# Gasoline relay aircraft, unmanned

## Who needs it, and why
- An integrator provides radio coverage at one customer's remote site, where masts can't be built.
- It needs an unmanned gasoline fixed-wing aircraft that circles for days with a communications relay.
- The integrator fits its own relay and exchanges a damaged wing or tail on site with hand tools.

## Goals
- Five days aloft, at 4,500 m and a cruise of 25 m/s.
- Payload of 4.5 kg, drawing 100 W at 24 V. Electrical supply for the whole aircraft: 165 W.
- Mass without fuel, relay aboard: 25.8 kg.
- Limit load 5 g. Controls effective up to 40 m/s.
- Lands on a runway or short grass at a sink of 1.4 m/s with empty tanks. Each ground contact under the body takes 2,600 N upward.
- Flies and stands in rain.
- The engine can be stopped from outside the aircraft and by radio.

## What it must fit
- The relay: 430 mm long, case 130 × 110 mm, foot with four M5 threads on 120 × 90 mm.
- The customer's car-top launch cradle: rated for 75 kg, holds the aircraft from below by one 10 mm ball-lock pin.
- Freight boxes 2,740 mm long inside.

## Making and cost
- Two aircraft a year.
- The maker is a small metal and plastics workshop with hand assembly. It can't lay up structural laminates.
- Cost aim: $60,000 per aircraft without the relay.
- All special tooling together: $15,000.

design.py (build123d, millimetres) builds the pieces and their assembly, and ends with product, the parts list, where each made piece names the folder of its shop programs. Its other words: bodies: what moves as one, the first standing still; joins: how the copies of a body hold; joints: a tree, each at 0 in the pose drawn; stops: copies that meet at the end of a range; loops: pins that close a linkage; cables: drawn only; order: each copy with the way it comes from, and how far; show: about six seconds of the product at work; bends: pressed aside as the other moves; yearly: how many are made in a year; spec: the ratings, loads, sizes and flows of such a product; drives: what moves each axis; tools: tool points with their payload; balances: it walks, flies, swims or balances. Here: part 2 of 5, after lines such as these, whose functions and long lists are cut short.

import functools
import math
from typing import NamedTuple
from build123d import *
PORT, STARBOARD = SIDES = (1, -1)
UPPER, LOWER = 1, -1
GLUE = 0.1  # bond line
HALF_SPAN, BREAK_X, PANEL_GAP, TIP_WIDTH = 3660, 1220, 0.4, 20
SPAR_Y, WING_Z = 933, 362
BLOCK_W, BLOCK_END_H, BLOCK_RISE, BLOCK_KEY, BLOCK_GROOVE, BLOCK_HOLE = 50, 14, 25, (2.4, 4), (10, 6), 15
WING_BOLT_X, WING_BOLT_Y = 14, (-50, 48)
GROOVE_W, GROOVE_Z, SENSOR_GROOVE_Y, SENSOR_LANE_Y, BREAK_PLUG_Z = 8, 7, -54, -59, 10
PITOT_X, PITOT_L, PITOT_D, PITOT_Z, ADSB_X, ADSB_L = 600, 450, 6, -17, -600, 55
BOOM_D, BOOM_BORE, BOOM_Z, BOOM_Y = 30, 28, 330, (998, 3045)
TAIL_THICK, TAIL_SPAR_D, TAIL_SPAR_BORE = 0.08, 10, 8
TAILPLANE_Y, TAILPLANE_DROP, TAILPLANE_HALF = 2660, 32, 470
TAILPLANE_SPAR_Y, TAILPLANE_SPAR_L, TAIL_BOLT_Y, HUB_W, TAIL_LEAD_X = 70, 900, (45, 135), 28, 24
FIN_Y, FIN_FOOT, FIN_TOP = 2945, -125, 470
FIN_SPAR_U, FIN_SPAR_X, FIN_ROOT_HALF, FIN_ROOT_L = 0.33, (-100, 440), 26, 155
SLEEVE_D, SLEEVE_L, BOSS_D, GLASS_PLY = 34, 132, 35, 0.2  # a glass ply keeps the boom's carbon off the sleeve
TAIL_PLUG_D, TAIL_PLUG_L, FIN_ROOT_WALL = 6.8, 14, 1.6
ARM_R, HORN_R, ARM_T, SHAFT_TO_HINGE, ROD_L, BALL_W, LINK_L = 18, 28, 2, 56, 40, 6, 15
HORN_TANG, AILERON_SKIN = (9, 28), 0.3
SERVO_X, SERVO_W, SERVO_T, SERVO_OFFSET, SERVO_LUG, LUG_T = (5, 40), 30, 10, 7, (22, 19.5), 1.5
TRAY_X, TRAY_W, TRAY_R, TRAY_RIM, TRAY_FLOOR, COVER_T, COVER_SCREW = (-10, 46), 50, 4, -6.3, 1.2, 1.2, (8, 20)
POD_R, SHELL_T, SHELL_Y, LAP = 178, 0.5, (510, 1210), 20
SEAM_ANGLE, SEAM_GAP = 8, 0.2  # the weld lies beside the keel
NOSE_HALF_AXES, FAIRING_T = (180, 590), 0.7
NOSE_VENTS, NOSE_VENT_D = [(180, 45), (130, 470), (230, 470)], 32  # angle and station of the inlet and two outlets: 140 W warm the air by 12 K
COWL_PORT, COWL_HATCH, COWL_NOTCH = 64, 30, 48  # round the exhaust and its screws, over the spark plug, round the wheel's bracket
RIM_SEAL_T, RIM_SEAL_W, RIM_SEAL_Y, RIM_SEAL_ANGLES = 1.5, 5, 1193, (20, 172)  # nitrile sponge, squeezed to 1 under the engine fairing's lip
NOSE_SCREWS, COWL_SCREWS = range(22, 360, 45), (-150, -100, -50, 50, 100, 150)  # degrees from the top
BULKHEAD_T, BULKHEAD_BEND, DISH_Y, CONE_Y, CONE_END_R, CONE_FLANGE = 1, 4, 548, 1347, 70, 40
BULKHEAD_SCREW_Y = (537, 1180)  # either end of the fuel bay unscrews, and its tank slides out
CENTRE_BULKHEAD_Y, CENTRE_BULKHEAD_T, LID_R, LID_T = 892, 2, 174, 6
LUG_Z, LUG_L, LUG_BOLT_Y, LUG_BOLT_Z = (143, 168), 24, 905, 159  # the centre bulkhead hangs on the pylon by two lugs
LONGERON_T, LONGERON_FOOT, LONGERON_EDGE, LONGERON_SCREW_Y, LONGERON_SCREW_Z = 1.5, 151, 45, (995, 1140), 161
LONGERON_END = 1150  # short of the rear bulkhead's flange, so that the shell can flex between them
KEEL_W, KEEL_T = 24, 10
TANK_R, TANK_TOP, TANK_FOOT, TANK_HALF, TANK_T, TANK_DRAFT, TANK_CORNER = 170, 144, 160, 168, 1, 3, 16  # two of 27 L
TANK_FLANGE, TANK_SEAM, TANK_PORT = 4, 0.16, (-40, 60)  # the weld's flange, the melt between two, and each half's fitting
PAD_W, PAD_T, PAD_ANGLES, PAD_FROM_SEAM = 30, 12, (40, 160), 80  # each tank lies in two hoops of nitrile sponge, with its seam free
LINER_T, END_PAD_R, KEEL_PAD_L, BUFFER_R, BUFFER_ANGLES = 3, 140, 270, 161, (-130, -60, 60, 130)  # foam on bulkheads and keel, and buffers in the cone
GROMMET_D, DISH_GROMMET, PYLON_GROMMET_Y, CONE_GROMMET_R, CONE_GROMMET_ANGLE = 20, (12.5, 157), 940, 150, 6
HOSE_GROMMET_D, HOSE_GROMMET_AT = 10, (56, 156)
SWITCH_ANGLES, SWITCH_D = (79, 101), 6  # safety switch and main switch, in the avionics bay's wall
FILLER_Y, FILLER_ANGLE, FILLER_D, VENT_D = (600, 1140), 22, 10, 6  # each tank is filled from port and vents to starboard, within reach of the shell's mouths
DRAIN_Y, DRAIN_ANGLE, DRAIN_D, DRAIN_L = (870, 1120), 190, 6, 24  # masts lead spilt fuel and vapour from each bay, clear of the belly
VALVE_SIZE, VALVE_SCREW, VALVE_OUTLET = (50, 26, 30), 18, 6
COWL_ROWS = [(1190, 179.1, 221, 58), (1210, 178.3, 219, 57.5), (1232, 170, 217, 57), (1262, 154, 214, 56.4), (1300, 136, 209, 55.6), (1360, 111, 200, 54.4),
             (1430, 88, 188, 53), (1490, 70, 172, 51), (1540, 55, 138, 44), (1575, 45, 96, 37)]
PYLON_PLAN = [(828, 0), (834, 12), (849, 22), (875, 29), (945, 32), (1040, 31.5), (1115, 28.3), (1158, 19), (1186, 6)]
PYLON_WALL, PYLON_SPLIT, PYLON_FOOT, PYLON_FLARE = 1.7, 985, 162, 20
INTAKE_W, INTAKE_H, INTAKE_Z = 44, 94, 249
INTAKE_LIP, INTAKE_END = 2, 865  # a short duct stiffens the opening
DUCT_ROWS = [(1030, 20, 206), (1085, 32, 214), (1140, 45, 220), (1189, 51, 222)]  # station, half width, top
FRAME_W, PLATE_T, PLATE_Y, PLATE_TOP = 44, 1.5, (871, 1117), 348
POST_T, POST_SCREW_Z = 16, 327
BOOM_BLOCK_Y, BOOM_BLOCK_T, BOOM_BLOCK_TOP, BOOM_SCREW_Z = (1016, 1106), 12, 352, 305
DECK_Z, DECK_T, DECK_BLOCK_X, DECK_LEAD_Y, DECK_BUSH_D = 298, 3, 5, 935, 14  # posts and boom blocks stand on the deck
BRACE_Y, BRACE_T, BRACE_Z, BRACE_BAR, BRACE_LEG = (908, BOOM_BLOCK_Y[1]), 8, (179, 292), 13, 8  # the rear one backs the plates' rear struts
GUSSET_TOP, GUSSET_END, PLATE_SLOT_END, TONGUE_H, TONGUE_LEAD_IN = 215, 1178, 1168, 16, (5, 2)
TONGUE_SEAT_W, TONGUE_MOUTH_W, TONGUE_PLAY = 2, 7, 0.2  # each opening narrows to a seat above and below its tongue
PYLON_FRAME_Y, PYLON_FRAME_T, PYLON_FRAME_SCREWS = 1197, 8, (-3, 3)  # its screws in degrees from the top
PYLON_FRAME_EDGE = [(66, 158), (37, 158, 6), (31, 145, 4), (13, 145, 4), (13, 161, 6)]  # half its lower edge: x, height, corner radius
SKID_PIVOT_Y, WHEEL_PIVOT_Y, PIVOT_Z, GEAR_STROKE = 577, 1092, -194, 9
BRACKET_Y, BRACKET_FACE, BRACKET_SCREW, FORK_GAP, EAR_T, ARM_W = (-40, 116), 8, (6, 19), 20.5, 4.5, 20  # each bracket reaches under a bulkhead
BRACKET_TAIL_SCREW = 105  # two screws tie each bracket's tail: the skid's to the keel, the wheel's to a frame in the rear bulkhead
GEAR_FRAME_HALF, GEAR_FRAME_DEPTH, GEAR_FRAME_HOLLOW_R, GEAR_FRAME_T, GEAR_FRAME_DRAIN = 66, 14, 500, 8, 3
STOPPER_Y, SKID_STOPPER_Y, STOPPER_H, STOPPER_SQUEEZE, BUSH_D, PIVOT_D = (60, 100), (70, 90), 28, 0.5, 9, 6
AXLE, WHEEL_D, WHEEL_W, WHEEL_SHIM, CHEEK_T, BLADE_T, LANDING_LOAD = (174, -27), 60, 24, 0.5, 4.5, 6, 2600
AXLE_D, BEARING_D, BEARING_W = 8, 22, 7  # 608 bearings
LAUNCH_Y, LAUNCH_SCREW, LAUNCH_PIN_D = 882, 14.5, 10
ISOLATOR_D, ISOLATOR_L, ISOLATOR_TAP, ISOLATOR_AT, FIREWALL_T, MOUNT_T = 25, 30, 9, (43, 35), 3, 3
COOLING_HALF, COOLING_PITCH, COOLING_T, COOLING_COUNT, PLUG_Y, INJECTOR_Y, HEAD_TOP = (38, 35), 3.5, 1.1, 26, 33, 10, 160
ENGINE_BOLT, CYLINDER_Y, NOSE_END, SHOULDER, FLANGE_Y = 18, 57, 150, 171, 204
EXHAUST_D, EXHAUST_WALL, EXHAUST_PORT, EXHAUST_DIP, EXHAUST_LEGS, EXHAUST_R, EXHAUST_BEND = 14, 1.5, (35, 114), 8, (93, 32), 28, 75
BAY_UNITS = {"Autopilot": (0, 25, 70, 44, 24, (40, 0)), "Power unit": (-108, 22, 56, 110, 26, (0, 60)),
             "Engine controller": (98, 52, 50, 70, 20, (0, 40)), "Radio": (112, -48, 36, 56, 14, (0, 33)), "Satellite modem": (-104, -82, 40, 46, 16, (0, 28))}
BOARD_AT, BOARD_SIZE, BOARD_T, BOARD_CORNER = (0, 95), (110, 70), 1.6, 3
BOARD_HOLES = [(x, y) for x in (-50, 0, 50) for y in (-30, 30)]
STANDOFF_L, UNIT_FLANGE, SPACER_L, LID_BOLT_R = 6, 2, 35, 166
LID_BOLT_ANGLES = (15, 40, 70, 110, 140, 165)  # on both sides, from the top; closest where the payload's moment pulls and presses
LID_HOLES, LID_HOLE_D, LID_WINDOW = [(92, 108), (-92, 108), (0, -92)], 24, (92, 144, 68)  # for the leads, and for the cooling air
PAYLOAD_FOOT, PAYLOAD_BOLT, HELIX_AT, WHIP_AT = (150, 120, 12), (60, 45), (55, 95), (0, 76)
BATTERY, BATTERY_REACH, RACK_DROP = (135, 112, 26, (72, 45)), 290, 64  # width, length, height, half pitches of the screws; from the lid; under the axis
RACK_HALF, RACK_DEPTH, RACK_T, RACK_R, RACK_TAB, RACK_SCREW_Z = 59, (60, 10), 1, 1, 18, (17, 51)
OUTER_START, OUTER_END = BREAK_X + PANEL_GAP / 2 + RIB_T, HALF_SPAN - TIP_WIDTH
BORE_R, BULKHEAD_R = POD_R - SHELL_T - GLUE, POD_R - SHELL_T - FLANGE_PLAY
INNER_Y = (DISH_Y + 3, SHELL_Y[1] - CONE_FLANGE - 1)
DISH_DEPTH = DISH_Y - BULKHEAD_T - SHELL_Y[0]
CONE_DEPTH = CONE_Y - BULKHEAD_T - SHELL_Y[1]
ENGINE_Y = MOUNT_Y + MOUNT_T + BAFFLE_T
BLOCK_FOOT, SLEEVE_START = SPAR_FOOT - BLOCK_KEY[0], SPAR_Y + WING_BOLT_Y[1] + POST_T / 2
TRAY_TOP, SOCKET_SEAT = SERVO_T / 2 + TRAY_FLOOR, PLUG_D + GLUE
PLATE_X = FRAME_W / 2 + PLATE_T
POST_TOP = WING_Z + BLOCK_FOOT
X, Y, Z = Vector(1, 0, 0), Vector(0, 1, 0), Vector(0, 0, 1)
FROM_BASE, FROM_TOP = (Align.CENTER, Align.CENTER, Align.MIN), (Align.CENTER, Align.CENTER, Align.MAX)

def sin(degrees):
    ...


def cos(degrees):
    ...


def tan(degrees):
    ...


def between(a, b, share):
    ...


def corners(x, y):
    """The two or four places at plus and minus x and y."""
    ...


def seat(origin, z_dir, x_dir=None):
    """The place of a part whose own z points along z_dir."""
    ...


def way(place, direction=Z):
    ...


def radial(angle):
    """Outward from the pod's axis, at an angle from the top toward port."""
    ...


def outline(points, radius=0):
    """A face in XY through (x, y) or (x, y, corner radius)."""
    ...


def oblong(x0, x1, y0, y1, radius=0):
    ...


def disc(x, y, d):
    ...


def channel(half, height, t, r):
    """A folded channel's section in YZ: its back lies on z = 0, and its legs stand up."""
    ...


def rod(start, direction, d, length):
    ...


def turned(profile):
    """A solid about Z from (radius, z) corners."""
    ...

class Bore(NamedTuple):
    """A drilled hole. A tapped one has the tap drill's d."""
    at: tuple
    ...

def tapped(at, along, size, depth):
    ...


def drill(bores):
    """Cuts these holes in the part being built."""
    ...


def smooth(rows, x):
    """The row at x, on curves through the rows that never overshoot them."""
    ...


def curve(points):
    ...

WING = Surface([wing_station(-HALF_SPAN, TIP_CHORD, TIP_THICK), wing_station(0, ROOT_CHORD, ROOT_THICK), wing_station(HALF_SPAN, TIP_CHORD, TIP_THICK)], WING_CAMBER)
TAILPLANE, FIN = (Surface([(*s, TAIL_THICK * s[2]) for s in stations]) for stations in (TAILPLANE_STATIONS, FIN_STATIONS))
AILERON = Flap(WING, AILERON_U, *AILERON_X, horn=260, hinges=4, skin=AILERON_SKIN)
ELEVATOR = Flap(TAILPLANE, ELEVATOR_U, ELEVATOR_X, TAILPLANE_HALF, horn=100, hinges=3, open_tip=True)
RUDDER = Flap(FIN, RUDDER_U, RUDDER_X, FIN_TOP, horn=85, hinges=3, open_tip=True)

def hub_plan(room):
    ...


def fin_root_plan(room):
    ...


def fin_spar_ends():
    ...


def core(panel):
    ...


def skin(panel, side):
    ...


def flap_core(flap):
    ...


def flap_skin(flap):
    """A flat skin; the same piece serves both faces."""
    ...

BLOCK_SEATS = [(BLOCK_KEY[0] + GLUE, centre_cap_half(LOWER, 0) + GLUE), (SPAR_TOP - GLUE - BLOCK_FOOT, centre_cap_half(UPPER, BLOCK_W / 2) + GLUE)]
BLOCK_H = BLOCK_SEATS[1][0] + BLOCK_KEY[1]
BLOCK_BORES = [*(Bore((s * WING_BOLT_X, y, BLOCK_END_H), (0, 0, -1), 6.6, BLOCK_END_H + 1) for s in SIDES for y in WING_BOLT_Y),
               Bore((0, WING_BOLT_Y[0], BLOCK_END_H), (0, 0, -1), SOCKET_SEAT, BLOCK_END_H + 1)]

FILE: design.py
BLOCK_HOLES = [Bore((BLOCK_W / 2, s * (BLOCK_HOLE / 2 + 2), BLOCK_HOLE / 2 + 5), (-1, 0, 0), BLOCK_HOLE, BLOCK_W + 1) for s in SIDES]


def make_wing_block():
    """Takes the four wing bolts. Both centre caps are bonded across it, and keyed between its shoulders."""
    half, (front, back), ((low, low_half), (high, high_half)) = BLOCK_W / 2, WING_BOLT_Y, BLOCK_SEATS
    with BuildPart() as part:
        extrude(oblong(-half, half, front - 10, back + 10, 4), amount=BLOCK_END_H)
        extrude(oblong(-half, half, -BLOCK_RISE, BLOCK_RISE), amount=BLOCK_H)
        extrude(oblong(-half, half, -low_half, low_half), amount=low, mode=Mode.SUBTRACT)
        extrude(Plane.XY.offset(high) * oblong(-half, half, -high_half, high_half), amount=BLOCK_H, mode=Mode.SUBTRACT)
        extrude(Plane.XY.offset(high - BLOCK_GROOVE[1]) * oblong(-BLOCK_GROOVE[0] / 2, BLOCK_GROOVE[0] / 2, front, back), amount=BLOCK_H, mode=Mode.SUBTRACT)  # for the leads
        drill(BLOCK_BORES + BLOCK_HOLES)
    return part.part


LIGHT_AT = Vector(HALF_SPAN - 8.6, WING.y(HALF_SPAN, 0.4), 6)


def make_port_tip():
    """A hollow cap that takes a ground strike and holds the position light."""
    with BuildPart() as part:
        loft([Face(WING.section(OUTER_END)), Face(WING.section(HALF_SPAN - 5))], ruled=True)
        loft([Face(WING.section(HALF_SPAN - 5)), Face(WING.section(HALF_SPAN, 2, 0.85))], ruled=True)
        extrude(Face(WING.section(OUTER_END, 2, 0.8)), amount=LIGHT_AT.X + 1 - OUTER_END, dir=X, mode=Mode.SUBTRACT)
        add(rod(LIGHT_AT, X, 5.2, 10), mode=Mode.SUBTRACT)
    return part.part


def make_starboard_tip():
    return mirror(make_port_tip(), Plane.YZ)


PITOT_SEAT = SENSOR_GROOVE_Y - 8


def make_pitot_mount():
    """A blister under the leading edge. Its origin lies on the probe's axis, under the spar."""
    front, back = PITOT_SEAT - 24, SENSOR_GROOVE_Y + 26
    with BuildPart() as part:
        extrude(Plane.XZ.offset(-front) * outline([(-6, -6, 5), (6, -6, 5), (6, 16), (-6, 16)]), amount=back - front, dir=Y)
        extrude(Plane.YZ * outline([(back - 20, -7), (back + 1, -7), (back + 1, 6)]), amount=7, both=True, mode=Mode.SUBTRACT)
        add(Pos(-PITOT_X, 0, -PITOT_Z) * WING.body(PITOT_X - 10, PITOT_X + 10, -GLUE), mode=Mode.SUBTRACT)
        add([rod((0, PITOT_SEAT, 0), -Y, PITOT_D + 0.2, 40), rod((0, SENSOR_GROOVE_Y + 2, 0), -Y, 4.5, 20), rod((0, SENSOR_GROOVE_Y, -2.5), Z, 6, 20)], mode=Mode.SUBTRACT)
    return part.part


def make_aileron_core():
    return flap_core(AILERON)


def make_aileron_skin():
    return flap_skin(AILERON)


# ---------------------------------------------------------------- Tail pieces

def make_tailplane_core():
    return core("tailplane")


def make_tailplane_upper_skin():
    return skin("tailplane", UPPER)


def make_tailplane_lower_skin():
    return skin("tailplane", LOWER)


def make_elevator_core():
    return flap_core(ELEVATOR)


def make_elevator_skin():
    return flap_skin(ELEVATOR)


def make_fin_core():
    return core("fin")


def make_fin_starboard_skin():
    return skin("fin", UPPER)


def make_fin_port_skin():
    return skin("fin", LOWER)


def make_rudder_core():
    return flap_core(RUDDER)


def make_rudder_skin():
    return flap_skin(RUDDER)


TAIL_SCREW_Z, INSERT_Z = -4.5, 16


def make_tailplane_hub():
    """The hard point in the tailplane's core; the spar runs through it."""
    with BuildPart() as part:
        extrude(hub_plan(0), amount=20, both=True)
        add(TAILPLANE.core(-HUB_W, HUB_W), mode=Mode.INTERSECT)
        add(rod((-HUB_W, TAILPLANE_SPAR_Y, 0), X, TAIL_SPAR_D + 0.2, 2 * HUB_W), mode=Mode.SUBTRACT)
        extrude(oblong(-9, 9, TAILPLANE_SPAR_Y + 12, TAIL_BOLT_Y[1] - 12, 4), amount=20, both=True, mode=Mode.SUBTRACT)
        for y in TAIL_BOLT_Y:
            add([rod((0, y, -20), Z, 4.5, 40), rod((0, y, TAIL_SCREW_Z), -Z, 9, 10)], mode=Mode.SUBTRACT)
    return part.part


def make_tail_saddle():
    """Bonded round the boom; the tailplane is screwed to it from below. Its origin is the tailplane's."""
    front, back = TAIL_BOLT_Y[0] - 20, TAIL_BOLT_Y[1] + 22
    with BuildPart() as part:
        with BuildSketch():
            with Locations((0, (front + back) / 2)):
                Ellipse(15, (back - front) / 2)
        extrude(amount=TAILPLANE_DROP)
        add(seat((0, front, TAILPLANE_DROP), Y) * turned([(0, -8), (BOSS_D / 2 - 1.2, -8), (BOSS_D / 2, 8),
            (BOSS_D / 2, back - front - 8), (BOSS_D / 2 - 1.2, back - front + 8), (0, back - front + 8)]))
        add([TAILPLANE.body(-20, 20, -GLUE), rod((0, 0, TAILPLANE_DROP), Y, BOOM_D + 0.2, 200)], mode=Mode.SUBTRACT)
        add([rod((0, y, 0), Z, 5, INSERT_Z) for y in TAIL_BOLT_Y], mode=Mode.SUBTRACT)
    return part.part


FIN_TUNNEL_X, FIN_TUNNEL_Y = -19.5, -8


def make_fin_root():
    """Joins the boom's end to the fin's spar, and lets the leads out to fin and tailplane. It is hollow above and below the boom."""
    depth, (foot, head) = BOOM_Y[1] - FIN_Y, fin_spar_ends()
    hollow = FIN.body(-FIN_ROOT_HALF - 5, FIN_ROOT_HALF + 5, FIN_ROOT_WALL, 0.8) & Solid.make_box(80, depth - 16, 80, Plane((-40, 18, -40)))
    with BuildPart() as part:
        add(FIN.body(-FIN_ROOT_HALF - 5, FIN_ROOT_HALF + 5))
        extrude(fin_root_plan(0), amount=30, both=True, mode=Mode.INTERSECT)
        add(hollow, mode=Mode.SUBTRACT)
        add(seat((0, 0, 0), Y) * turned([(0, -15), (BOSS_D / 2 - 1.2, -15), (BOSS_D / 2, 0), (BOSS_D / 2, depth + 10), (10, FIN_ROOT_L - 10), (0, FIN_ROOT_L - 10)]))
        add(rod((FIN_TUNNEL_X + 0.5, FIN_TUNNEL_Y, 0), Y, 11, depth + 15))
        add([rod((0, depth, 0), -Y, BOOM_D + 0.2, 130), rod((0, depth - 1, 0), Y, 22, 22), rod(foot, head - foot, TAIL_SPAR_D + 0.2, 200)], mode=Mode.SUBTRACT)
        add([rod((FIN_TUNNEL_X - 3, depth + 10, 0), X, 12, 60), rod((FIN_TUNNEL_X, depth + 12, 0), -Y, TAIL_PLUG_D + 0.2, 130)], mode=Mode.SUBTRACT)
    return part.part


SLEEVE_END, SLEEVE_WALL_L, SLEEVE_STOP = SLEEVE_START + SLEEVE_L, 7, BOOM_Y[0] - SLEEVE_START
SLEEVE_BORES = [Bore((SLEEVE_D / 2, 0, BOOM_BLOCK_Y[0] - SLEEVE_START), (-1, 0, 0), 4.1, SLEEVE_D + 1)]
SLEEVE_BORE = BOOM_D + 2 * (GLASS_PLY + GLUE)
SLEEVE_OUTSIDE = [(SLEEVE_D / 2 - 1, 0), (SLEEVE_D / 2 - 0.025, 2), (SLEEVE_D / 2 - 0.025, SLEEVE_L)]


def make_boom_sleeve():
    """Bonded on the boom's root; slides through both boom blocks against the rear post, and is pinned through the boom. Its nose holds the tail's socket."""
    bore, inner, plug = SLEEVE_BORE / 2, BOOM_BORE / 2, SOCKET_SEAT / 2
    with BuildPart() as part:
        revolve(Plane.XZ * outline([*SLEEVE_OUTSIDE, (bore, SLEEVE_L), (bore, SLEEVE_STOP), (inner, SLEEVE_STOP), (inner, SLEEVE_WALL_L), (plug, SLEEVE_WALL_L), (plug, 0)]), Axis.Z)
        drill(SLEEVE_BORES)
    return part.part


def make_boom():
    """In the sleeve's frame. The pin's hole is drilled through the sleeve's, and sealed with resin."""
    r, end, ply_end = BOOM_D / 2, BOOM_Y[1] - SLEEVE_START, SLEEVE_L + 6
    with BuildPart() as part:
        add(turned([(BOOM_BORE / 2, SLEEVE_STOP), (r + GLASS_PLY, SLEEVE_STOP), (r + GLASS_PLY, ply_end), (r, ply_end), (r, end), (BOOM_BORE / 2, end)]))
        drill(SLEEVE_BORES)
    return part.part


# ---------------------------------------------------------------- Servo fittings

HORN_BORES = [Bore((0, -HORN_R, ARM_T), (0, 0, -1), 1.6, ARM_T + 2, 2, ARM_T + 1)]


def make_horn():
    """Flat in XY: x is aft of the hinge, y is up; its tang is bonded through the control surface."""
    front, back = HORN_TANG
    with BuildPart() as part:
        extrude(outline([(front, 3, 0.5), (back, 3, 0.5), (back, -7, 3), (3, -HORN_R - 4, 4), (-4, -HORN_R - 4, 3.5), (-4, -HORN_R + 4, 3.5), (front, -11, 1)]), amount=ARM_T)
        drill(HORN_BORES)
    return part.part


def make_servo_tray():
    """Its origin lies in the plane of the servo's arm."""
    with BuildPart() as part:
        extrude(Plane.XY.offset(TRAY_RIM) * oblong(*TRAY_X, -TRAY_W / 2, TRAY_W / 2, TRAY_R), amount=TRAY_TOP - TRAY_RIM)
        extrude(Plane.XY.offset(SERVO_T / 2) * oblong(TRAY_X[0] + 1.5, SERVO_X[1] + 0.5, -SERVO_W / 2 - 0.3, SERVO_W / 2 + 0.3), amount=-20, mode=Mode.SUBTRACT)
        extrude(Plane.XY.offset(LUG_T / 2) * oblong(SERVO_LUG[0] - 5, SERVO_LUG[0] + 5, 1.5 - TRAY_W / 2, TRAY_W / 2 - 1.5), amount=-20, mode=Mode.SUBTRACT)
        extrude(Plane.XY.offset(2) * oblong(-ARM_T, ARM_T, -SERVO_W / 2 - 6, SERVO_W / 2 + 6), amount=-20, mode=Mode.SUBTRACT)  # the arm's swing
        extrude(Plane.XY.offset(3) * oblong(SERVO_X[1], TRAY_X[1], -5, 5), amount=-20, mode=Mode.SUBTRACT)  # the plug lifts out with the servo
        add([rod((x, s * y, TRAY_RIM), Z, 1.7, 20) for x, y in (SERVO_LUG, COVER_SCREW) for s in SIDES], mode=Mode.SUBTRACT)
    return part.part


def make_servo_cover():
    with BuildPart() as part:
        with BuildSketch():
            add(oblong(*TRAY_X, -TRAY_W / 2, TRAY_W / 2, TRAY_R))
            SlotOverall(43, ARM_T + 1.5, rotation=90, mode=Mode.SUBTRACT)
            with Locations([(COVER_SCREW[0], s * COVER_SCREW[1]) for s in SIDES]):
                Circle(1.25, mode=Mode.SUBTRACT)
        extrude(amount=-COVER_T)
    return part.part


# ---------------------------------------------------------------- Pod pieces

BRACKET_SCREW_X = [s * BRACKET_SCREW[0] for s in SIDES]
BRACKET_SCREWS = [*corners(*BRACKET_SCREW), *((x, BRACKET_TAIL_SCREW) for x in BRACKET_SCREW_X)]
GEAR_SCREWS = [(x, pivot + y) for pivot in (SKID_PIVOT_Y, WHEEL_PIVOT_Y) for x, y in BRACKET_SCREWS]
BELLY_SCREWS = [*GEAR_SCREWS, *((0, LAUNCH_Y + s * LAUNCH_SCREW) for s in SIDES)]
KEEL_SCREWS = [(x, y) for x, y in BELLY_SCREWS if y < INNER_Y[1]]
NOSE_SCREW_Y, COWL_SCREW_Y = SHELL_Y[0] + LAP / 2, SHELL_Y[1] - LAP / 2
BULKHEAD_SCREWS = [(a, y) for y in BULKHEAD_SCREW_Y for a in NOSE_SCREWS]
# Holes in the shell: angle from the top, station, diameter
SHELL_HOLES = [*((a, NOSE_SCREW_Y, 3.4) for a in NOSE_SCREWS), *((a, COWL_SCREW_Y, 3.4) for a in COWL_SCREWS), *((a, y, 3.4) for a, y in BULKHEAD_SCREWS),
               *((180 - math.degrees(math.asin(x / POD_R)), y, 4.5) for x, y in BELLY_SCREWS), *((a, BULKHEAD_SCREW_Y[0], SWITCH_D + 0.2) for a in SWITCH_ANGLES),
               *((s * FILLER_ANGLE, y, d + 0.2) for s, d in zip(SIDES, (FILLER_D, VENT_D)) for y in FILLER_Y),
               (0, PYLON_GROMMET_Y, GROMMET_D), *((DRAIN_ANGLE, y, DRAIN_D + 0.2) for y in DRAIN_Y), *((a, PYLON_FRAME_Y, 4.5) for a in PYLON_FRAME_SCREWS)]
# Slots in its top pass the pylon's plates: x and y from, to
SHELL_SLOTS = [(*sorted((s * (FRAME_W / 2 - 0.4), s * (PLATE_X + 0.4))), PLATE_Y[0] - 0.5, PLATE_SLOT_END) for s in SIDES]


def make_shell():
    """The load-bearing skin of the fuel bay, rolled and seam welded."""
    with BuildPart() as part:
        with BuildSketch(Plane.XZ.offset(-SHELL_Y[1])):
            Circle(POD_R)
            Circle(POD_R - SHELL_T, mode=Mode.SUBTRACT)
            with Locations(Rot(0, 0, SEAM_ANGLE) * Pos(0, -POD_R)):
                Rectangle(SEAM_GAP, 4, mode=Mode.SUBTRACT)
        extrude(amount=SHELL_Y[1] - SHELL_Y[0])
        add([rod(Y * y + radial(a) * (POD_R - 3), radial(a), d, 6) for a, y, d in SHELL_HOLES], mode=Mode.SUBTRACT)
        for slot in SHELL_SLOTS:
            extrude(oblong(*slot), amount=POD_R + 1, mode=Mode.SUBTRACT)
    return part.part


KEEL_TOP = KEEL_T - BORE_R
KEEL_BORES = [Bore((x, y, -BORE_R), (0, 0, 1), 3.3, KEEL_T + 4, 4, KEEL_T + 2) for x, y in KEEL_SCREWS]


def make_keel():
    """Carries the landing loads to the bulkheads, and takes the screws of the gear and the launch socket."""
    with BuildPart() as part:
        with BuildSketch(Plane.XZ.offset(-INNER_Y[1])):
            Circle(BORE_R)
            add(oblong(-KEEL_W / 2, KEEL_W / 2, -POD_R, KEEL_TOP), mode=Mode.INTERSECT)
        extrude(amount=INNER_Y[1] - INNER_Y[0])
        drill(KEEL_BORES)
    return part.part


def under_shell(x):
    return math.sqrt(BORE_R ** 2 - x * x)


LONGERON_BEND_R = 1.5
LONGERON_HOLES = [(LUG_BOLT_Y, LUG_BOLT_Z, 5.2), *((y, LONGERON_SCREW_Z, 4.5) for y in LONGERON_SCREW_Y)]
LONGERON_LEAN = math.degrees(math.asin((PLATE_X + LONGERON_EDGE) / 2 / BORE_R))
LONGERON_CORNER = under_shell(LONGERON_EDGE) + (LONGERON_EDGE - PLATE_X) * tan(LONGERON_LEAN)


def make_port_longeron():
    """An angle whose flange lies against the shell, and whose web takes a pylon plate."""
    t, top = LONGERON_T, under_shell(LONGERON_EDGE)
    inner_corner = LONGERON_CORNER - t / cos(LONGERON_LEAN) - t * tan(LONGERON_LEAN)
    section = outline([(PLATE_X, LONGERON_FOOT), (PLATE_X + t, LONGERON_FOOT), (PLATE_X + t, inner_corner, LONGERON_BEND_R),
                       (LONGERON_EDGE - t * sin(LONGERON_LEAN), top - t * cos(LONGERON_LEAN)), (LONGERON_EDGE, top), (PLATE_X, LONGERON_CORNER, LONGERON_BEND_R + t)])
    with BuildPart() as part:
        extrude(Plane.XZ.offset(-INNER_Y[0]) * section, amount=LONGERON_END - INNER_Y[0], dir=Y)
        add([rod((PLATE_X - 1, y, z), X, d, t + 2) for y, z, d in LONGERON_HOLES], mode=Mode.SUBTRACT)
    return part.part


def make_starboard_longeron():
    return mirror(make_port_longeron(), Plane.YZ)


LUG_X, LUG_BEND_R, LUG_HOLE = PLATE_X + LONGERON_T + GLUE, 2, 5.5
LUG_ROOT, LUG_BOLT_BACK = LUG_X + CENTRE_BULKHEAD_T + LUG_BEND_R, LUG_BOLT_Y - CENTRE_BULKHEAD_Y - CENTRE_BULKHEAD_T


def centre_bulkhead_face():
    """Without its lugs; notched for the longerons, the leads, the keel and the shell's weld."""
    low, high = LUG_Z
    notch = [(LONGERON_EDGE + 1, POD_R), (LONGERON_EDGE + 1, high), (LUG_ROOT, high), (LUG_ROOT, low), (LUG_ROOT + 2.5, low), (LUG_ROOT + 2.5, low - 3)]
    with BuildSketch() as face:
        Circle(BORE_R - GLUE)
        add([disc(*HOSE_GROMMET_AT, HOSE_GROMMET_D), disc(POD_R * sin(SEAM_ANGLE), -POD_R * cos(SEAM_ANGLE), 8)], mode=Mode.SUBTRACT)
        with Locations((0, 0), *((104 * sin(a), 104 * cos(a)) for a in range(60, 360, 60))):
            Circle(45, mode=Mode.SUBTRACT)
        add(outline([*notch, *((-x, y) for x, y in notch[::-1])]), mode=Mode.SUBTRACT)
        add(oblong(-KEEL_W / 2 - 0.3, KEEL_W / 2 + 0.3, -POD_R, KEEL_TOP + 0.2), mode=Mode.SUBTRACT)
    return face.sketch.face()


def make_centre_bulkhead():
    """Parts the two tanks, and hangs the pod on the pylon. Its z points forward; the lugs are folded aft."""
    t, r = CENTRE_BULKHEAD_T, LUG_BEND_R
    lug = [(LUG_ROOT + 1, t), (LUG_X, t, r + t), (LUG_X, -LUG_L), (LUG_X + t, -LUG_L), (LUG_X + t, 0, r), (LUG_ROOT + 1, 0)]
    with BuildPart() as part:
        extrude(centre_bulkhead_face(), amount=t, dir=Z)
        for s in SIDES:
            extrude(Plane.XZ.offset(-LUG_Z[0]) * outline([(s * x, *rest) for x, *rest in lug]), amount=LUG_Z[1] - LUG_Z[0], dir=Y)
        add(rod((-LUG_ROOT, LUG_BOLT_Z, -LUG_BOLT_BACK), X, LUG_HOLE, 2 * LUG_ROOT), mode=Mode.SUBTRACT)
    return part.part


# Both spun bulkheads open forward: their z points forward from the inside of their flat end, their y up
FLANGE_R = BULKHEAD_R - BULKHEAD_T
CONE_ANGLE = math.degrees(math.atan2(FLANGE_R - CONE_END_R, CONE_DEPTH))
DISH_INSIDE = [(0, 0), (FLANGE_R, 0, BULKHEAD_BEND), (FLANGE_R, DISH_DEPTH)]
CONE_INSIDE = [(0, 0), (CONE_END_R, 0, BULKHEAD_BEND), (FLANGE_R, CONE_DEPTH, BULKHEAD_BEND), (FLANGE_R, CONE_DEPTH + CONE_FLANGE)]
BAY_SCREWS = [*((x + i, y + k) for x, y, *_, pitch in BAY_UNITS.values() for i, k in corners(*pitch)), *((BOARD_AT[0] + i, BOARD_AT[1] + k) for i, k in BOARD_HOLES)]
LID_SCREWS = [(s * LID_BOLT_R * sin(a), LID_BOLT_R * cos(a)) for s in SIDES for a in LID_BOLT_ANGLES]


def flange_bores(angles, z, d=4.2):
    return [Bore((BULKHEAD_R * sin(a), BULKHEAD_R * cos(a), z), (-sin(a), -cos(a), 0), d, 3) for a in angles]


def end_bores(places, d):
    return [Bore((x, y, -BULKHEAD_T), (0, 0, 1), d, 3) for x, y in places]


def on_cone(angle, r, out):
    """A place so far out from the cone's inside; its z points out."""
    outward = Vector(sin(angle), cos(angle), 0)
    normal = outward * cos(CONE_ANGLE) - Z * sin(CONE_ANGLE)
    return seat(outward * r + Z * ((r - CONE_END_R) / tan(CONE_ANGLE)) + normal * out, normal)


def cone_grommet(side):
    return on_cone(side * CONE_GROMMET_ANGLE, CONE_GROMMET_R, BULKHEAD_T)


DISH_GROMMETS, DISH_SCREW_Z = [(s * DISH_GROMMET[0], DISH_GROMMET[1]) for s in SIDES], DISH_Y - BULKHEAD_T - BULKHEAD_SCREW_Y[0]
DISH_BORES = [*end_bores(BAY_SCREWS, 4.2), *end_bores(LID_SCREWS, 4.5), *end_bores(DISH_GROMMETS, GROMMET_D), *flange_bores(NOSE_SCREWS, DISH_DEPTH - LAP / 2),
              *flange_bores(NOSE_SCREWS, DISH_SCREW_Z), *flange_bores(SWITCH_ANGLES, DISH_SCREW_Z, SWITCH_D + 0.2)]
GEAR_FRAME_R, GEAR_FRAME_Z = FLANGE_R - GLUE, CONE_Y - BULKHEAD_T - WHEEL_PIVOT_Y - BRACKET_TAIL_SCREW
PYLON_FRAME_Z = CONE_Y - BULKHEAD_T - PYLON_FRAME_Y
CONE_BORES = [*end_bores(corners(*ISOLATOR_AT), 6.6), *end_bores(corners(VALVE_SCREW, 0), 3.4), *end_bores([(0, 0)], VALVE_OUTLET + 0.5),
              *flange_bores(COWL_SCREWS, CONE_DEPTH + LAP / 2), *flange_bores(NOSE_SCREWS, CONE_Y - BULKHEAD_T - BULKHEAD_SCREW_Y[1]),
              *flange_bores([180 - math.degrees(math.asin(x / BULKHEAD_R)) for x in BRACKET_SCREW_X], GEAR_FRAME_Z, 4.5), *flange_bores(PYLON_FRAME_SCREWS, PYLON_FRAME_Z, 4.5),
              *(Bore(tuple(cone_grommet(s).position), tuple(way(cone_grommet(s), -Z)), GROMMET_D, 4) for s in SIDES)]


def make_front_bulkhead():
    """A dish that is the avionics bay, 3.5 L."""
    t = BULKHEAD_T
    with BuildPart() as part:
        revolve(Plane.XZ * outline([*DISH_INSIDE, (BULKHEAD_R, DISH_DEPTH), (BULKHEAD_R, -t, BULKHEAD_BEND + t), (0, -t)]), Axis.Z)
        drill(DISH_BORES)
    return part.part


def make_rear_bulkhead():
    """A cone that carries the engine on its small end."""
    t, r = BULKHEAD_T, BULKHEAD_BEND + BULKHEAD_T
    outside = [(BULKHEAD_R, CONE_DEPTH + CONE_FLANGE), (BULKHEAD_R, CONE_DEPTH - t * tan(CONE_ANGLE / 2), r), (CONE_END_R + t * tan(45 - CONE_ANGLE / 2), -t, r), (0, -t)]
    with BuildPart() as part:
        revolve(Plane.XZ * outline([*CONE_INSIDE, *outside]), Axis.Z)
        drill(CONE_BORES)
    return part.part


GEAR_FRAME_BORES = [*(tapped((x, -GEAR_FRAME_R, GEAR_FRAME_T / 2), Y, 4, 9) for x in BRACKET_SCREW_X),
                    Bore((0, GEAR_FRAME_DRAIN - GEAR_FRAME_R, 0), (0, 0, 1), GEAR_FRAME_DRAIN, GEAR_FRAME_T + 1)]


def make_gear_frame():
    """Bonded into the cone's flange, it spreads the wheel's load round it; spilt fuel drains through its foot. Flat in XY, y up."""
    with BuildPart() as part:
        with BuildSketch() as face:
            Circle(GEAR_FRAME_R)
            with Locations((0, GEAR_FRAME_DEPTH - GEAR_FRAME_R + GEAR_FRAME_HOLLOW_R)):
                Circle(GEAR_FRAME_HOLLOW_R, mode=Mode.SUBTRACT)
            add(oblong(-GEAR_FRAME_HALF, GEAR_FRAME_HALF, -POD_R, 0), mode=Mode.INTERSECT)
            fillet(face.vertices(), 2)
        extrude(amount=GEAR_FRAME_T)
        drill(GEAR_FRAME_BORES)
    return part.part


PYLON_FRAME_BORES = [tapped((GEAR_FRAME_R * sin(a), GEAR_FRAME_R * cos(a), PYLON_FRAME_T / 2), (-sin(a), -cos(a), 0), 4, 9) for a in PYLON_FRAME_SCREWS]

def make_pylon_frame():
    """Bonded and screwed into the top of the cone's flange, it takes the pylon plates' tongues; the leads pass under its arch. Flat in XY, y up."""
    half = [(PYLON_FRAME_EDGE[0][0], POD_R), *PYLON_FRAME_EDGE]
    with BuildSketch() as openings:
        with Locations([(s * (PLATE_X - PLATE_T / 2), LONGERON_FOOT + TONGUE_H / 2) for s in SIDES]):
            Rectangle(TONGUE_MOUTH_W, TONGUE_H + TONGUE_PLAY)
        chamfer(openings.vertices(), (TONGUE_MOUTH_W - TONGUE_SEAT_W) / 2)
    with BuildPart() as part:
        with BuildSketch() as face:
            Circle(GEAR_FRAME_R)
            add(outline([*half, *((-x, *rest) for x, *rest in half[::-1])]), mode=Mode.INTERSECT)
            ends = face.vertices().group_by(Axis.X)
            fillet(ends[0] + ends[-1], 2)
            add(openings.sketch, mode=Mode.SUBTRACT)
        extrude(amount=PYLON_FRAME_T)
        drill(PYLON_FRAME_BORES)
    return part.part


def make_firewall_ring():
    """Spreads the isolators' screws inside the cone."""
    with BuildPart() as part:
        with BuildSketch():
            Circle(CONE_END_R - 4)
            Circle(CONE_END_R - 26, mode=Mode.SUBTRACT)
            with Locations(corners(*ISOLATOR_AT)):
                Circle(3.3, mode=Mode.SUBTRACT)
        extrude(amount=FIREWALL_T)
    return part.part


RACK_SCREW_Y, RACK_L = RACK_HALF + RACK_TAB - 8, BATTERY_REACH + BATTERY[3][0] + 8
RACK_SCREWS = [(s * RACK_SCREW_Y, z) for s in SIDES for z in RACK_SCREW_Z]
BATTERY_SCREWS = [(BATTERY_REACH + x, y) for x, y in corners(*BATTERY[3])]


def make_lid():
    """Covers the avionics bay, and carries payload and battery."""
    inner, outer, half = LID_WINDOW
    with BuildPart() as part:
        with BuildSketch():
            Circle(LID_R)
            with Locations(*LID_SCREWS, *((x, -RACK_DROP - z) for x, z in RACK_SCREWS)):
                Circle(2.25, mode=Mode.SUBTRACT)
            with Locations(corners(*PAYLOAD_BOLT)):
                Circle(2.75, mode=Mode.SUBTRACT)
            with Locations(LID_HOLES):
                Circle(LID_HOLE_D / 2, mode=Mode.SUBTRACT)
            add([oblong(s * inner, s * outer, -half, half, 20) for s in SIDES], mode=Mode.SUBTRACT)
        extrude(amount=LID_T)
    return part.part


def rack_side():
    """Corners (x, z) of a leg's free edge, from the root to the tip."""
    return [(RACK_T + RACK_R, RACK_DEPTH[0]), (20, RACK_DEPTH[0]), (RACK_L, RACK_DEPTH[1])]


def rack_openings():
    half = RACK_HALF - 12
    return [oblong(20, 106, -half, half, 20), oblong(118, 204, -half, half, 20), oblong(232, RACK_L - 22, -half, half, 20), *(disc(x, y, 4.2) for x, y in BATTERY_SCREWS)]


def make_battery_rack():
    """A channel that reaches forward from the lid, under the payload. x runs forward; the legs stand up here, and hang down in the aircraft."""
    t, r, half, root = RACK_T, RACK_R, RACK_HALF, RACK_T + RACK_R
    tab = [(root + 1, half - t), (0, half - t, r + t), (0, half + RACK_TAB), (t, half + RACK_TAB), (t, half, r), (root + 1, half)]
    with BuildPart() as part:
        extrude(Pos(root, 0) * channel(half, RACK_DEPTH[0], t, r), amount=RACK_L - root, dir=X)
        extrude(Plane.XZ * outline([(root, 0), *rack_side(), (RACK_L, 0)]), amount=half, both=True, mode=Mode.INTERSECT)
        for s in SIDES:
            extrude(Plane.XY.offset(RACK_DEPTH[1]) * outline([(x, s * y, *rest) for x, y, *rest in tab]), amount=RACK_DEPTH[0] - RACK_DEPTH[1])
        extrude(rack_openings(), amount=t, mode=Mode.SUBTRACT)
        add([rod((0, y, z), X, 4.5, t) for y, z in RACK_SCREWS], mode=Mode.SUBTRACT)
    return part.part


def make_distribution_board():
    with BuildPart() as part:
        with BuildSketch():
            RectangleRounded(*BOARD_SIZE, BOARD_CORNER)
            with Locations(BOARD_HOLES):
                Circle(1.6, mode=Mode.SUBTRACT)
        extrude(amount=BOARD_T)
    return part.part


NOSE_L = SHELL_Y[0] + LAP


def nose_body(inset, past=0):
    """Along z from the rim to the tip: an ellipsoid cut short of its waist, which leaves draft at the rim."""
    r, length = NOSE_HALF_AXES
    with BuildSketch(Plane.XZ) as half:
        with Locations((0, NOSE_L - length)):
            Ellipse(r + FAIRING_T - inset, length - inset)
        add(oblong(0, 2 * r, -past, length), mode=Mode.INTERSECT)
    return Solid.revolve(half.sketch.face(), 360, Axis.Z)


HEAD_BEARS = 2  # from a fairing screw's axis to where its head bears on the slope
NOSE_SCREW_R = (NOSE_HALF_AXES[0] + FAIRING_T) * math.sqrt(1 - (1 - (NOSE_SCREW_Y + HEAD_BEARS) / NOSE_HALF_AXES[1]) ** 2)
NOSE_BORES = [Bore((NOSE_SCREW_R * sin(a), NOSE_SCREW_R * cos(a), LAP / 2), (-sin(a), -cos(a), 0), 3.4, 3) for a in NOSE_SCREWS]


def nose_vent_place(angle, y):
    """On the nose's outside, in its frame; z points out."""
    waist, length = NOSE_HALF_AXES[0] + FAIRING_T, NOSE_HALF_AXES[1]
    r, outward = waist * math.sqrt(1 - (1 - y / length) ** 2), Vector(sin(angle), cos(angle), 0)
    return seat(outward * r + Z * (NOSE_L - y), outward * (r / waist ** 2) + Z * ((length - y) / length ** 2), Z.cross(outward))


NOSE_BORES += [Bore(tuple(place.position), tuple(way(place, -Z)), NOSE_VENT_D + 0.2, 4) for place in (nose_vent_place(*vent) for vent in NOSE_VENTS)]


def make_nose_fairing():
    with BuildPart() as part:
        add(nose_body(0))
        add(nose_body(FAIRING_T, 1), mode=Mode.SUBTRACT)
        drill(NOSE_BORES)
    return part.part


COWL_ANGLES = [0, 3, 6, 9, 12, 15, 18, 22, 26, 31, 36, 42, 48, 56, 65, 76, 90, 105, 120, 135, 150, 165, 180]


def cowl_point(y, angle, outset=0):
    """On the engine fairing's inside, or outset from it: a round body blended into a hump."""
    def at(y, angle):
        _, r, high, half = smooth(COWL_ROWS, y)
        hump = ((sin(angle) / half) ** 4 + (cos(angle) / high) ** 4) ** -0.25 * (cos(angle) > 0 or (1 + cos(angle)) ** 2)
        return Y * y + radial(angle) * (r ** 24 + hump ** 24) ** (1 / 24)

    normal = (at(y, angle + 0.1) - at(y, angle - 0.1)).cross(at(y + 0.1, angle) - at(y - 0.1, angle)).normalized()
    return at(y, angle) + Vector(normal.X, 0, normal.Z) * (outset / (1 - normal.Y ** 2))


def cowl_body(outset, past=0):
    angles = [*(-a for a in COWL_ANGLES[:0:-1]), *COWL_ANGLES]
    stations = [between(COWL_ROWS[0][0] - past, COWL_ROWS[-1][0] + past, (1 - cos(180 * k / 40)) / 2) for k in range(41)]
    return Solid.make_loft([Wire([Edge.make_spline([cowl_point(y, a, outset) for a in angles[:-1]], periodic=True, parameters=angles)]) for y in stations])


COWL_SCREW_R = -cowl_point(COWL_SCREW_Y - HEAD_BEARS, 180, FAIRING_T).Z
EXHAUST_WAY = Vector(cos(EXHAUST_DIP), 0, -sin(EXHAUST_DIP))
EXHAUST_SEAT = Vector(EXHAUST_PORT[0], CYLINDER_Y, EXHAUST_PORT[1])
COWL_BORES = [*(Bore(tuple(Y * COWL_SCREW_Y + radial(a) * COWL_SCREW_R), tuple(-radial(a)), 3.4, 3) for a in COWL_SCREWS),
              Bore(tuple(Y * ENGINE_Y + EXHAUST_SEAT + EXHAUST_WAY * 32), tuple(-EXHAUST_WAY), COWL_PORT, 28),
              Bore(tuple(cowl_point(ENGINE_Y + PLUG_Y, 0, 4)), (0, 0, -1), COWL_HATCH, 9), Bore((0, COWL_ROWS[0][0] + 1, -COWL_SCREW_R), (0, 0, 1), COWL_NOTCH, 8)]


def make_engine_fairing():
    """Its hump leads the pylon's air to the shroud, and out round the propeller's hub. PPSU bears petrol and 180 C."""
    with BuildPart() as part:
        add(cowl_body(FAIRING_T))
        add(cowl_body(0, 1), mode=Mode.SUBTRACT)
        drill(COWL_BORES)
    return part.part


def ring_strip(outer, t, width, angles):
    """A strip that follows the pod's side between two angles from the top. Along z, with its middle toward x."""
    span = angles[1] - angles[0]
    with BuildPart() as part:
        revolve(Rot(0, 0, -span / 2) * (Plane.XZ * oblong(outer - t, outer, -width / 2, width / 2)), Axis.Z, span)
    return part.part


def make_fairing_seal():
    return ring_strip(POD_R + RIM_SEAL_T, RIM_SEAL_T, RIM_SEAL_W, RIM_SEAL_ANGLES)


def tank_section(z, inset):
    """At z from the weld seam: round, with flats under the longerons and over the keel."""
    r, top, foot = (size - inset - z * tan(TANK_DRAFT) for size in (TANK_R, TANK_TOP, TANK_FOOT))
    high, low = ([(s * math.sqrt(r * r - y * y), y, z) for s in SIDES] for y in (top, -foot))
    face = Face(Wire([Edge.make_line(*high), Edge.make_line(*low), *(Edge.make_three_point_arc(a, (s * r, 0, z), b) for s, a, b in zip(SIDES, high, low))]))
    return face.fillet_2d(2 * TANK_CORNER - inset, face.vertices())


def tank_body(inset, past=0):
    cup = Solid.make_loft([tank_section(z, inset).outer_wire() for z in (-past, TANK_HALF - inset)], ruled=True)
    return cup.fillet(TANK_CORNER - inset, cup.faces().sort_by(Axis.Z)[-1].edges())


TANK_PORT_SEAT = seat((TANK_PORT[0], TANK_TOP - TANK_PORT[1] * tan(TANK_DRAFT), TANK_PORT[1]), (0, cos(TANK_DRAFT), sin(TANK_DRAFT)), X)
TANK_BORES = [Bore(tuple(TANK_PORT_SEAT.position), tuple(way(TANK_PORT_SEAT, -Z)), 8.2, 3)]


def make_tank_half():
    """Two are welded flange to flange; one takes the feed fitting, the other the vent. The tank is then fluorinated against petrol"""
    with BuildPart() as part:
        add(tank_body(0))
        extrude(tank_section(0, -TANK_FLANGE), amount=TANK_T, dir=Z)
        add(tank_body(TANK_T, 1), mode=Mode.SUBTRACT)
        drill(TANK_BORES)
    return part.part


def make_tank_pad():
    return ring_strip(BORE_R, PAD_T, PAD_W, PAD_ANGLES)


def make_end_pad():
    """Lies between a tank's end and a bulkhead."""
    with BuildPart() as part:
        Cylinder(END_PAD_R, LINER_T, align=FROM_BASE)
    return part.part


def make_keel_pad():
    with BuildPart() as part:
        extrude(oblong(-KEEL_W / 2, KEEL_W / 2, -KEEL_PAD_L / 2, KEEL_PAD_L / 2, 3), amount=LINER_T)
    return part.part


# ---------------------------------------------------------------- Pylon pieces

POST_Y = [SPAR_Y + y for y in WING_BOLT_Y]
FRAME_SCREWS = [*((y, POST_SCREW_Z) for y in POST_Y), *((y, BOOM_SCREW_Z) for y in BOOM_BLOCK_Y)]
BRACE_SCREW_Z = (BRACE_Z[0] + BRACE_BAR / 2, BRACE_Z[1] - BRACE_BAR / 2)
STRUT_SCREW_Z = sum(BRACE_Z) / 2  # a third screw holds each rear strut to its brace; the front brace has the hole only
BRACE_SCREWS = [*((y, z) for y in BRACE_Y for z in BRACE_SCREW_Z), (BRACE_Y[1], STRUT_SCREW_Z)]
DECK_BUSH_Y = (POST_Y[0], DECK_LEAD_Y)  # the wing's harness, then the tail's
DECK_SCREWS = [(s * x, y) for x, stations in ((WING_BOLT_X, POST_Y), (DECK_BLOCK_X, BOOM_BLOCK_Y)) for y in stations for s in SIDES]


def make_pylon_plate():
    """A truss with a tongue at its aft foot, flat in XY: x is the station, y the height."""
    (front, back), low, high = PLATE_Y, BRACE_Z[0] + BRACE_BAR, BRACE_Z[1] - BRACE_BAR
    middle = (front + back) / 2
    (lead_in, taper), end, top = TONGUE_LEAD_IN, PYLON_FRAME_Y + PYLON_FRAME_T / 2, LONGERON_FOOT + TONGUE_H
    tongue = [(end, LONGERON_FOOT), (end + lead_in, LONGERON_FOOT + taper, 2), (end + lead_in, top - taper, 2), (end, top)]
    with BuildPart() as part:
        with BuildSketch():
            add(outline([(front, LONGERON_FOOT, 4), *tongue, (GUSSET_END, top, 20), (back, GUSSET_TOP, 20), (back, PLATE_TOP, 4), (front, PLATE_TOP, 4)]))
            for window in ([(front + 20, low), (middle - 26, low), (front + 20, high)], [(back - 20, low), (back - 20, high), (middle + 26, low)],
                           [(middle, low), (back - 42, high), (front + 42, high)]):
                add(outline(window, 6), mode=Mode.SUBTRACT)
            add(oblong(POST_Y[0] + 20, POST_Y[1] - 20, DECK_Z + 6, PLATE_TOP - 12, 8), mode=Mode.SUBTRACT)
            with Locations(FRAME_SCREWS):
                Circle(2.75, mode=Mode.SUBTRACT)
            with Locations(*BRACE_SCREWS, (BOOM_BLOCK_Y[0], BOOM_Z)):
                Circle(2.25, mode=Mode.SUBTRACT)
            add([disc(*hole) for hole in LONGERON_HOLES], mode=Mode.SUBTRACT)
        extrude(amount=PLATE_T)
    return part.part


BRACE_BORES = [tapped((s * FRAME_W / 2, z, BRACE_T / 2), -X * s, 4, 10) for s in SIDES for z in (*BRACE_SCREW_Z, STRUT_SCREW_Z)]


def make_pylon_brace():
    """A frame between the plates, against side loads; the cooling air passes through it. Flat in XY, y up."""
    with BuildPart() as part:
        with BuildSketch():
            add(oblong(-FRAME_W / 2, FRAME_W / 2, *BRACE_Z, 1))
            add(oblong(BRACE_LEG - FRAME_W / 2, FRAME_W / 2 - BRACE_LEG, BRACE_Z[0] + BRACE_BAR, BRACE_Z[1] - BRACE_BAR, 6), mode=Mode.SUBTRACT)
        extrude(amount=BRACE_T)
        drill(BRACE_BORES)
    return part.part


def make_pylon_deck():
    """Carries the fin's side load from the boom blocks to the wing posts."""
    with BuildPart() as part:
        with BuildSketch():
            add(oblong(0.3 - FRAME_W / 2, FRAME_W / 2 - 0.3, POST_Y[0] - 11, BOOM_BLOCK_Y[1] + 8, 3))
            add([*(disc(0, y, DECK_BUSH_D + GLUE) for y in DECK_BUSH_Y), *(disc(x, y, 4.5) for x, y in DECK_SCREWS)], mode=Mode.SUBTRACT)
        extrude(amount=DECK_T)
    return part.part


def deck_bores(x):
    return [tapped((s * x, 0, DECK_Z - BOOM_Z), Z, 4, 8.5) for s in SIDES]


def side_bores(z):
    return [tapped((s * FRAME_W / 2, 0, z), -X * s, 5, 10) for s in SIDES]


# Posts and blocks have their origin on the boom's axis
POST_BORES = [Bore((0, -POST_T / 2, 0), (0, 1, 0), SOCKET_SEAT, POST_T + 1), Bore((0, 0, POST_TOP - BOOM_Z), (0, 0, -1), SOCKET_SEAT, POST_TOP - DECK_Z + 1),
              *(tapped((s * WING_BOLT_X, 0, POST_TOP - BOOM_Z), -Z, 6, 14) for s in SIDES), *side_bores(POST_SCREW_Z - BOOM_Z), *deck_bores(WING_BOLT_X)]
BOOM_BLOCK_BORES = [*side_bores(BOOM_SCREW_Z - BOOM_Z), *deck_bores(DECK_BLOCK_X), Bore((FRAME_W / 2, 0, 0), (-1, 0, 0), 4.1, 7), Bore((-FRAME_W / 2, 0, 0), (1, 0, 0), 3.3, 9, 4, 7)]


def make_wing_post():
    """Takes two wing bolts. The front one holds the wing's plug, the rear one the tail's."""
    with BuildPart() as part:
        extrude(Plane.XZ * oblong(-FRAME_W / 2, FRAME_W / 2, DECK_Z - BOOM_Z, POST_TOP - BOOM_Z, 1), amount=POST_T / 2, both=True)
        drill(POST_BORES)
    return part.part


def make_boom_block():
    with BuildPart() as part:
        with BuildSketch(Plane.XZ):
            add(oblong(-FRAME_W / 2, FRAME_W / 2, DECK_Z - BOOM_Z, BOOM_BLOCK_TOP - BOOM_Z, 2))
            Circle(SLEEVE_D / 2, mode=Mode.SUBTRACT)
        extrude(amount=BOOM_BLOCK_T / 2, both=True)
        drill(BOOM_BLOCK_BORES)
    return part.part


def pylon_body(inset, past=0):
    """The blade, flared at its foot, and the duct that leaves it for the engine fairing."""
    plan = Edge.make_spline([Vector(-half, y) for y, half in PYLON_PLAN[:0:-1]] + [Vector(half, y) for y, half in PYLON_PLAN])
    shares = [0.5 + 0.5 * math.copysign(abs(k / 16) ** 1.7, k) for k in range(-16, 17)]

    def blade(z):
        flare = PYLON_FLARE * math.exp((PYLON_FOOT - z) / PYLON_FLARE)
        out = flare - inset * math.hypot(1, flare / PYLON_FLARE)
        points = [plan @ t + (plan % t).cross(Z) * out + Z * z for t in shares]
        points[0], points[-1] = (Vector(p.X, PYLON_PLAN[-1][0] - inset, z) for p in (points[0], points[-1]))
        return Wire([curve(points), Edge.make_line(points[-1], points[0])])

    def duct(y, half, top):
        return (Plane.XZ.offset(-y) * oblong(inset - half, half - inset, PYLON_FOOT - 30 - past, top - inset, 0.62 * half - inset)).outer_wire()

    rows = [*DUCT_ROWS[:-1], (DUCT_ROWS[-1][0] + past, *DUCT_ROWS[-1][1:])]
    return [Solid.make_loft([blade(between(PYLON_FOOT - past, WING_Z - 1.5 + past, k / 12)) for k in range(13)]), Solid.make_loft([duct(*row) for row in rows])]


def intake(y, outset):
    with BuildSketch(Plane.XZ.offset(-y)) as opening:
        with Locations((0, INTAKE_Z)):
            SlotOverall(INTAKE_H + 2 * outset, INTAKE_W + 2 * outset, rotation=90)
    return opening.sketch.face()


@functools.cache
def pylon_fairing():
    roof = Solid.make_box(80, 80, 20, Plane((-40, SLEEVE_END + 10, BOOM_Z + SLEEVE_D / 2 + 8)))
    blade_room, duct_room = pylon_body(PYLON_WALL, 1)
    lip = Solid.extrude(intake(INTAKE_END, INTAKE_LIP), -Y * 80)
    with BuildPart() as part:
        for body in pylon_body(0):
            add(body)
        add(blade_room.cut(roof, lip), mode=Mode.SUBTRACT)
        add(duct_room, mode=Mode.SUBTRACT)
        add(rod((0, SHELL_Y[0], 0), Y, 2 * (POD_R + GLUE), 800), mode=Mode.SUBTRACT)
        add(Pos(0, SPAR_Y, WING_Z) * WING.body(-60, 60, -0.4), mode=Mode.SUBTRACT)
        extrude(intake(PLATE_Y[0], 0), amount=80, mode=Mode.SUBTRACT)
        add([rod((0, PLATE_Y[1], BOOM_Z), Y, SLEEVE_D + 1, 120), rod((0, BOOM_BLOCK_Y[0], BOOM_Z), X, 9, 50)], mode=Mode.SUBTRACT)
    return part.part


def pylon_half(keep):
    with BuildPart() as part:
        add(pylon_fairing())
        split(bisect_by=Plane(origin=(0, PYLON_SPLIT + keep * GLUE, 0), z_dir=Y * keep))
    return part.part


def make_pylon_nose():
    return pylon_half(-1)


def make_pylon_tail():
    return pylon_half(1)


# ---------------------------------------------------------------- Landing gear pieces

BRACKET_W = FORK_GAP + 2 * EAR_T
BRACKET_BORES = [*(Bore((x, y, BRACKET_FACE), (0, 0, 1), 4.5, 10, countersink=9) for x, y in BRACKET_SCREWS),
                 Bore((-BRACKET_W / 2, 0, 0), (1, 0, 0), 5.1, EAR_T + 1), Bore((BRACKET_W / 2, 0, 0), (-1, 0, 0), PIVOT_D, EAR_T + 1, reamed=True)]
BUSH_BORE = Bore((ARM_W / 2, 0, 0), (-1, 0, 0), BUSH_D, ARM_W + 1, reamed=True)
WHEEL_SLOT = WHEEL_W + 2 * WHEEL_SHIM
WHEEL_FORK_W = WHEEL_SLOT + 2 * CHEEK_T
AXLE_BORE = Bore((WHEEL_FORK_W / 2, *AXLE), (-1, 0, 0), AXLE_D + 0.1, WHEEL_FORK_W + 1)


def bracket_side():
    (front, back), face = BRACKET_Y, BRACKET_FACE
    return Plane.YZ * outline([(front, face), (-11, face, 6.5), (-6, -7, 6), (6, -7, 6), (11, face, 6.5), (back, face), (back, face + 9), (front, face + 9)])


def make_gear_bracket():
    """A clevis for the wheel's arm or the skid; its back is hollowed to the pod."""
    (front, back), face = BRACKET_Y, BRACKET_FACE
    with BuildPart() as part:
        extrude(bracket_side(), amount=BRACKET_W / 2, both=True)
        extrude(Plane.XY.offset(face) * oblong(-FORK_GAP / 2, FORK_GAP / 2, front, back), amount=-20, mode=Mode.SUBTRACT)
        add(rod((0, front, -PIVOT_Z), Y, 2 * POD_R, back - front), mode=Mode.SUBTRACT)
        drill(BRACKET_BORES)
    return part.part


def arm_root():
    """From the underside round the pivot, past the stopper's pad. The heel meets the bracket at rest, the shoulder at full stroke."""
    shoulder = [(y, BRACKET_FACE / cos(GEAR_STROKE) - y * tan(GEAR_STROKE)) for y in (BRACKET_Y[1] - 8, BRACKET_Y[1])]
    pad = BRACKET_FACE - STOPPER_H + STOPPER_SQUEEZE
    return [(-9, -8, 5), (-13, BRACKET_FACE), (-4, BRACKET_FACE), (9, 5, 8), (STOPPER_Y[0] - 7, pad, 8), (STOPPER_Y[1] + 6, pad, 5.5), *shoulder]


def wheel_slot():
    return oblong(-WHEEL_SLOT / 2, WHEEL_SLOT / 2, AXLE[0] - WHEEL_D / 2 - 4, AXLE[0] + 20, 6)


def arm_relief():
    return Plane.YZ * oblong(-22, AXLE[0] - WHEEL_D / 2 - 18, -44, 17)


def skid_relief():
    return Plane.YZ * oblong(5, 135, -60, -28)


def wheel_arm_side():
    y, z = AXLE
    return Plane.YZ * outline([*arm_root(), (y + 9, z + 9, 8), (y + 9, z - 9, 8), (STOPPER_Y[0] - 8, z - 7, 30)])


def make_wheel_arm():
    with BuildPart() as part:
        extrude(wheel_arm_side(), amount=WHEEL_FORK_W / 2, both=True)
        for s in SIDES:
            extrude(Pos(s * ARM_W / 2, 0) * arm_relief(), amount=ARM_W, dir=X * s, mode=Mode.SUBTRACT)
        extrude(wheel_slot(), amount=50, both=True, mode=Mode.SUBTRACT)
        drill([BUSH_BORE, AXLE_BORE])
    return part.part


def make_skid():
    with BuildPart() as part:
        extrude(Plane.YZ * outline([*arm_root(), (121, -14, 3), (112, -36, 10), (78, -43, 40)]), amount=ARM_W / 2, both=True)
        for s in SIDES:
            extrude(Pos(s * BLADE_T / 2, 0) * skid_relief(), amount=ARM_W, dir=X * s, mode=Mode.SUBTRACT)
        drill([BUSH_BORE])
    return part.part


BUSH_L = FORK_GAP - 0.2
BUSH_OUTSIDE = [(BUSH_D / 2 - 0.2, 0), (BUSH_D / 2 + 0.015, 0.6), (BUSH_D / 2 + 0.015, BUSH_L)]
BUSH_HOLE = PIVOT_D + 0.05


def make_pivot_bush():
    with BuildPart() as part:
        revolve(Plane.XZ * outline([*BUSH_OUTSIDE, (BUSH_HOLE / 2, BUSH_L), (BUSH_HOLE / 2, 0)]), Axis.Z)
    return part.part


def stopper(span):
    """Flat in XY: x is aft of the pivot, y is up."""
    with BuildPart() as part:
        extrude(oblong(*span, BRACKET_FACE - STOPPER_H, BRACKET_FACE, 1), amount=ARM_W)
    return part.part


def make_stopper():
    return stopper(STOPPER_Y)


def make_skid_stopper():
    return stopper(SKID_STOPPER_Y)


LAUNCH_L, LAUNCH_FLANGE, LAUNCH_ROOM, LAUNCH_BORE = 20, 6, (12.5, 12), LAUNCH_PIN_D + 0.1
LAUNCH_OUTSIDE = [(7.5, 0), (8.5, 1), (8.5, LAUNCH_L - LAUNCH_FLANGE), (20, LAUNCH_L - LAUNCH_FLANGE), (20, LAUNCH_L)]
LAUNCH_BORES = [Bore((0, s * LAUNCH_SCREW, LAUNCH_L - LAUNCH_FLANGE), (0, 0, 1), 4.5, LAUNCH_FLANGE + 1, countersink=9) for s in SIDES]
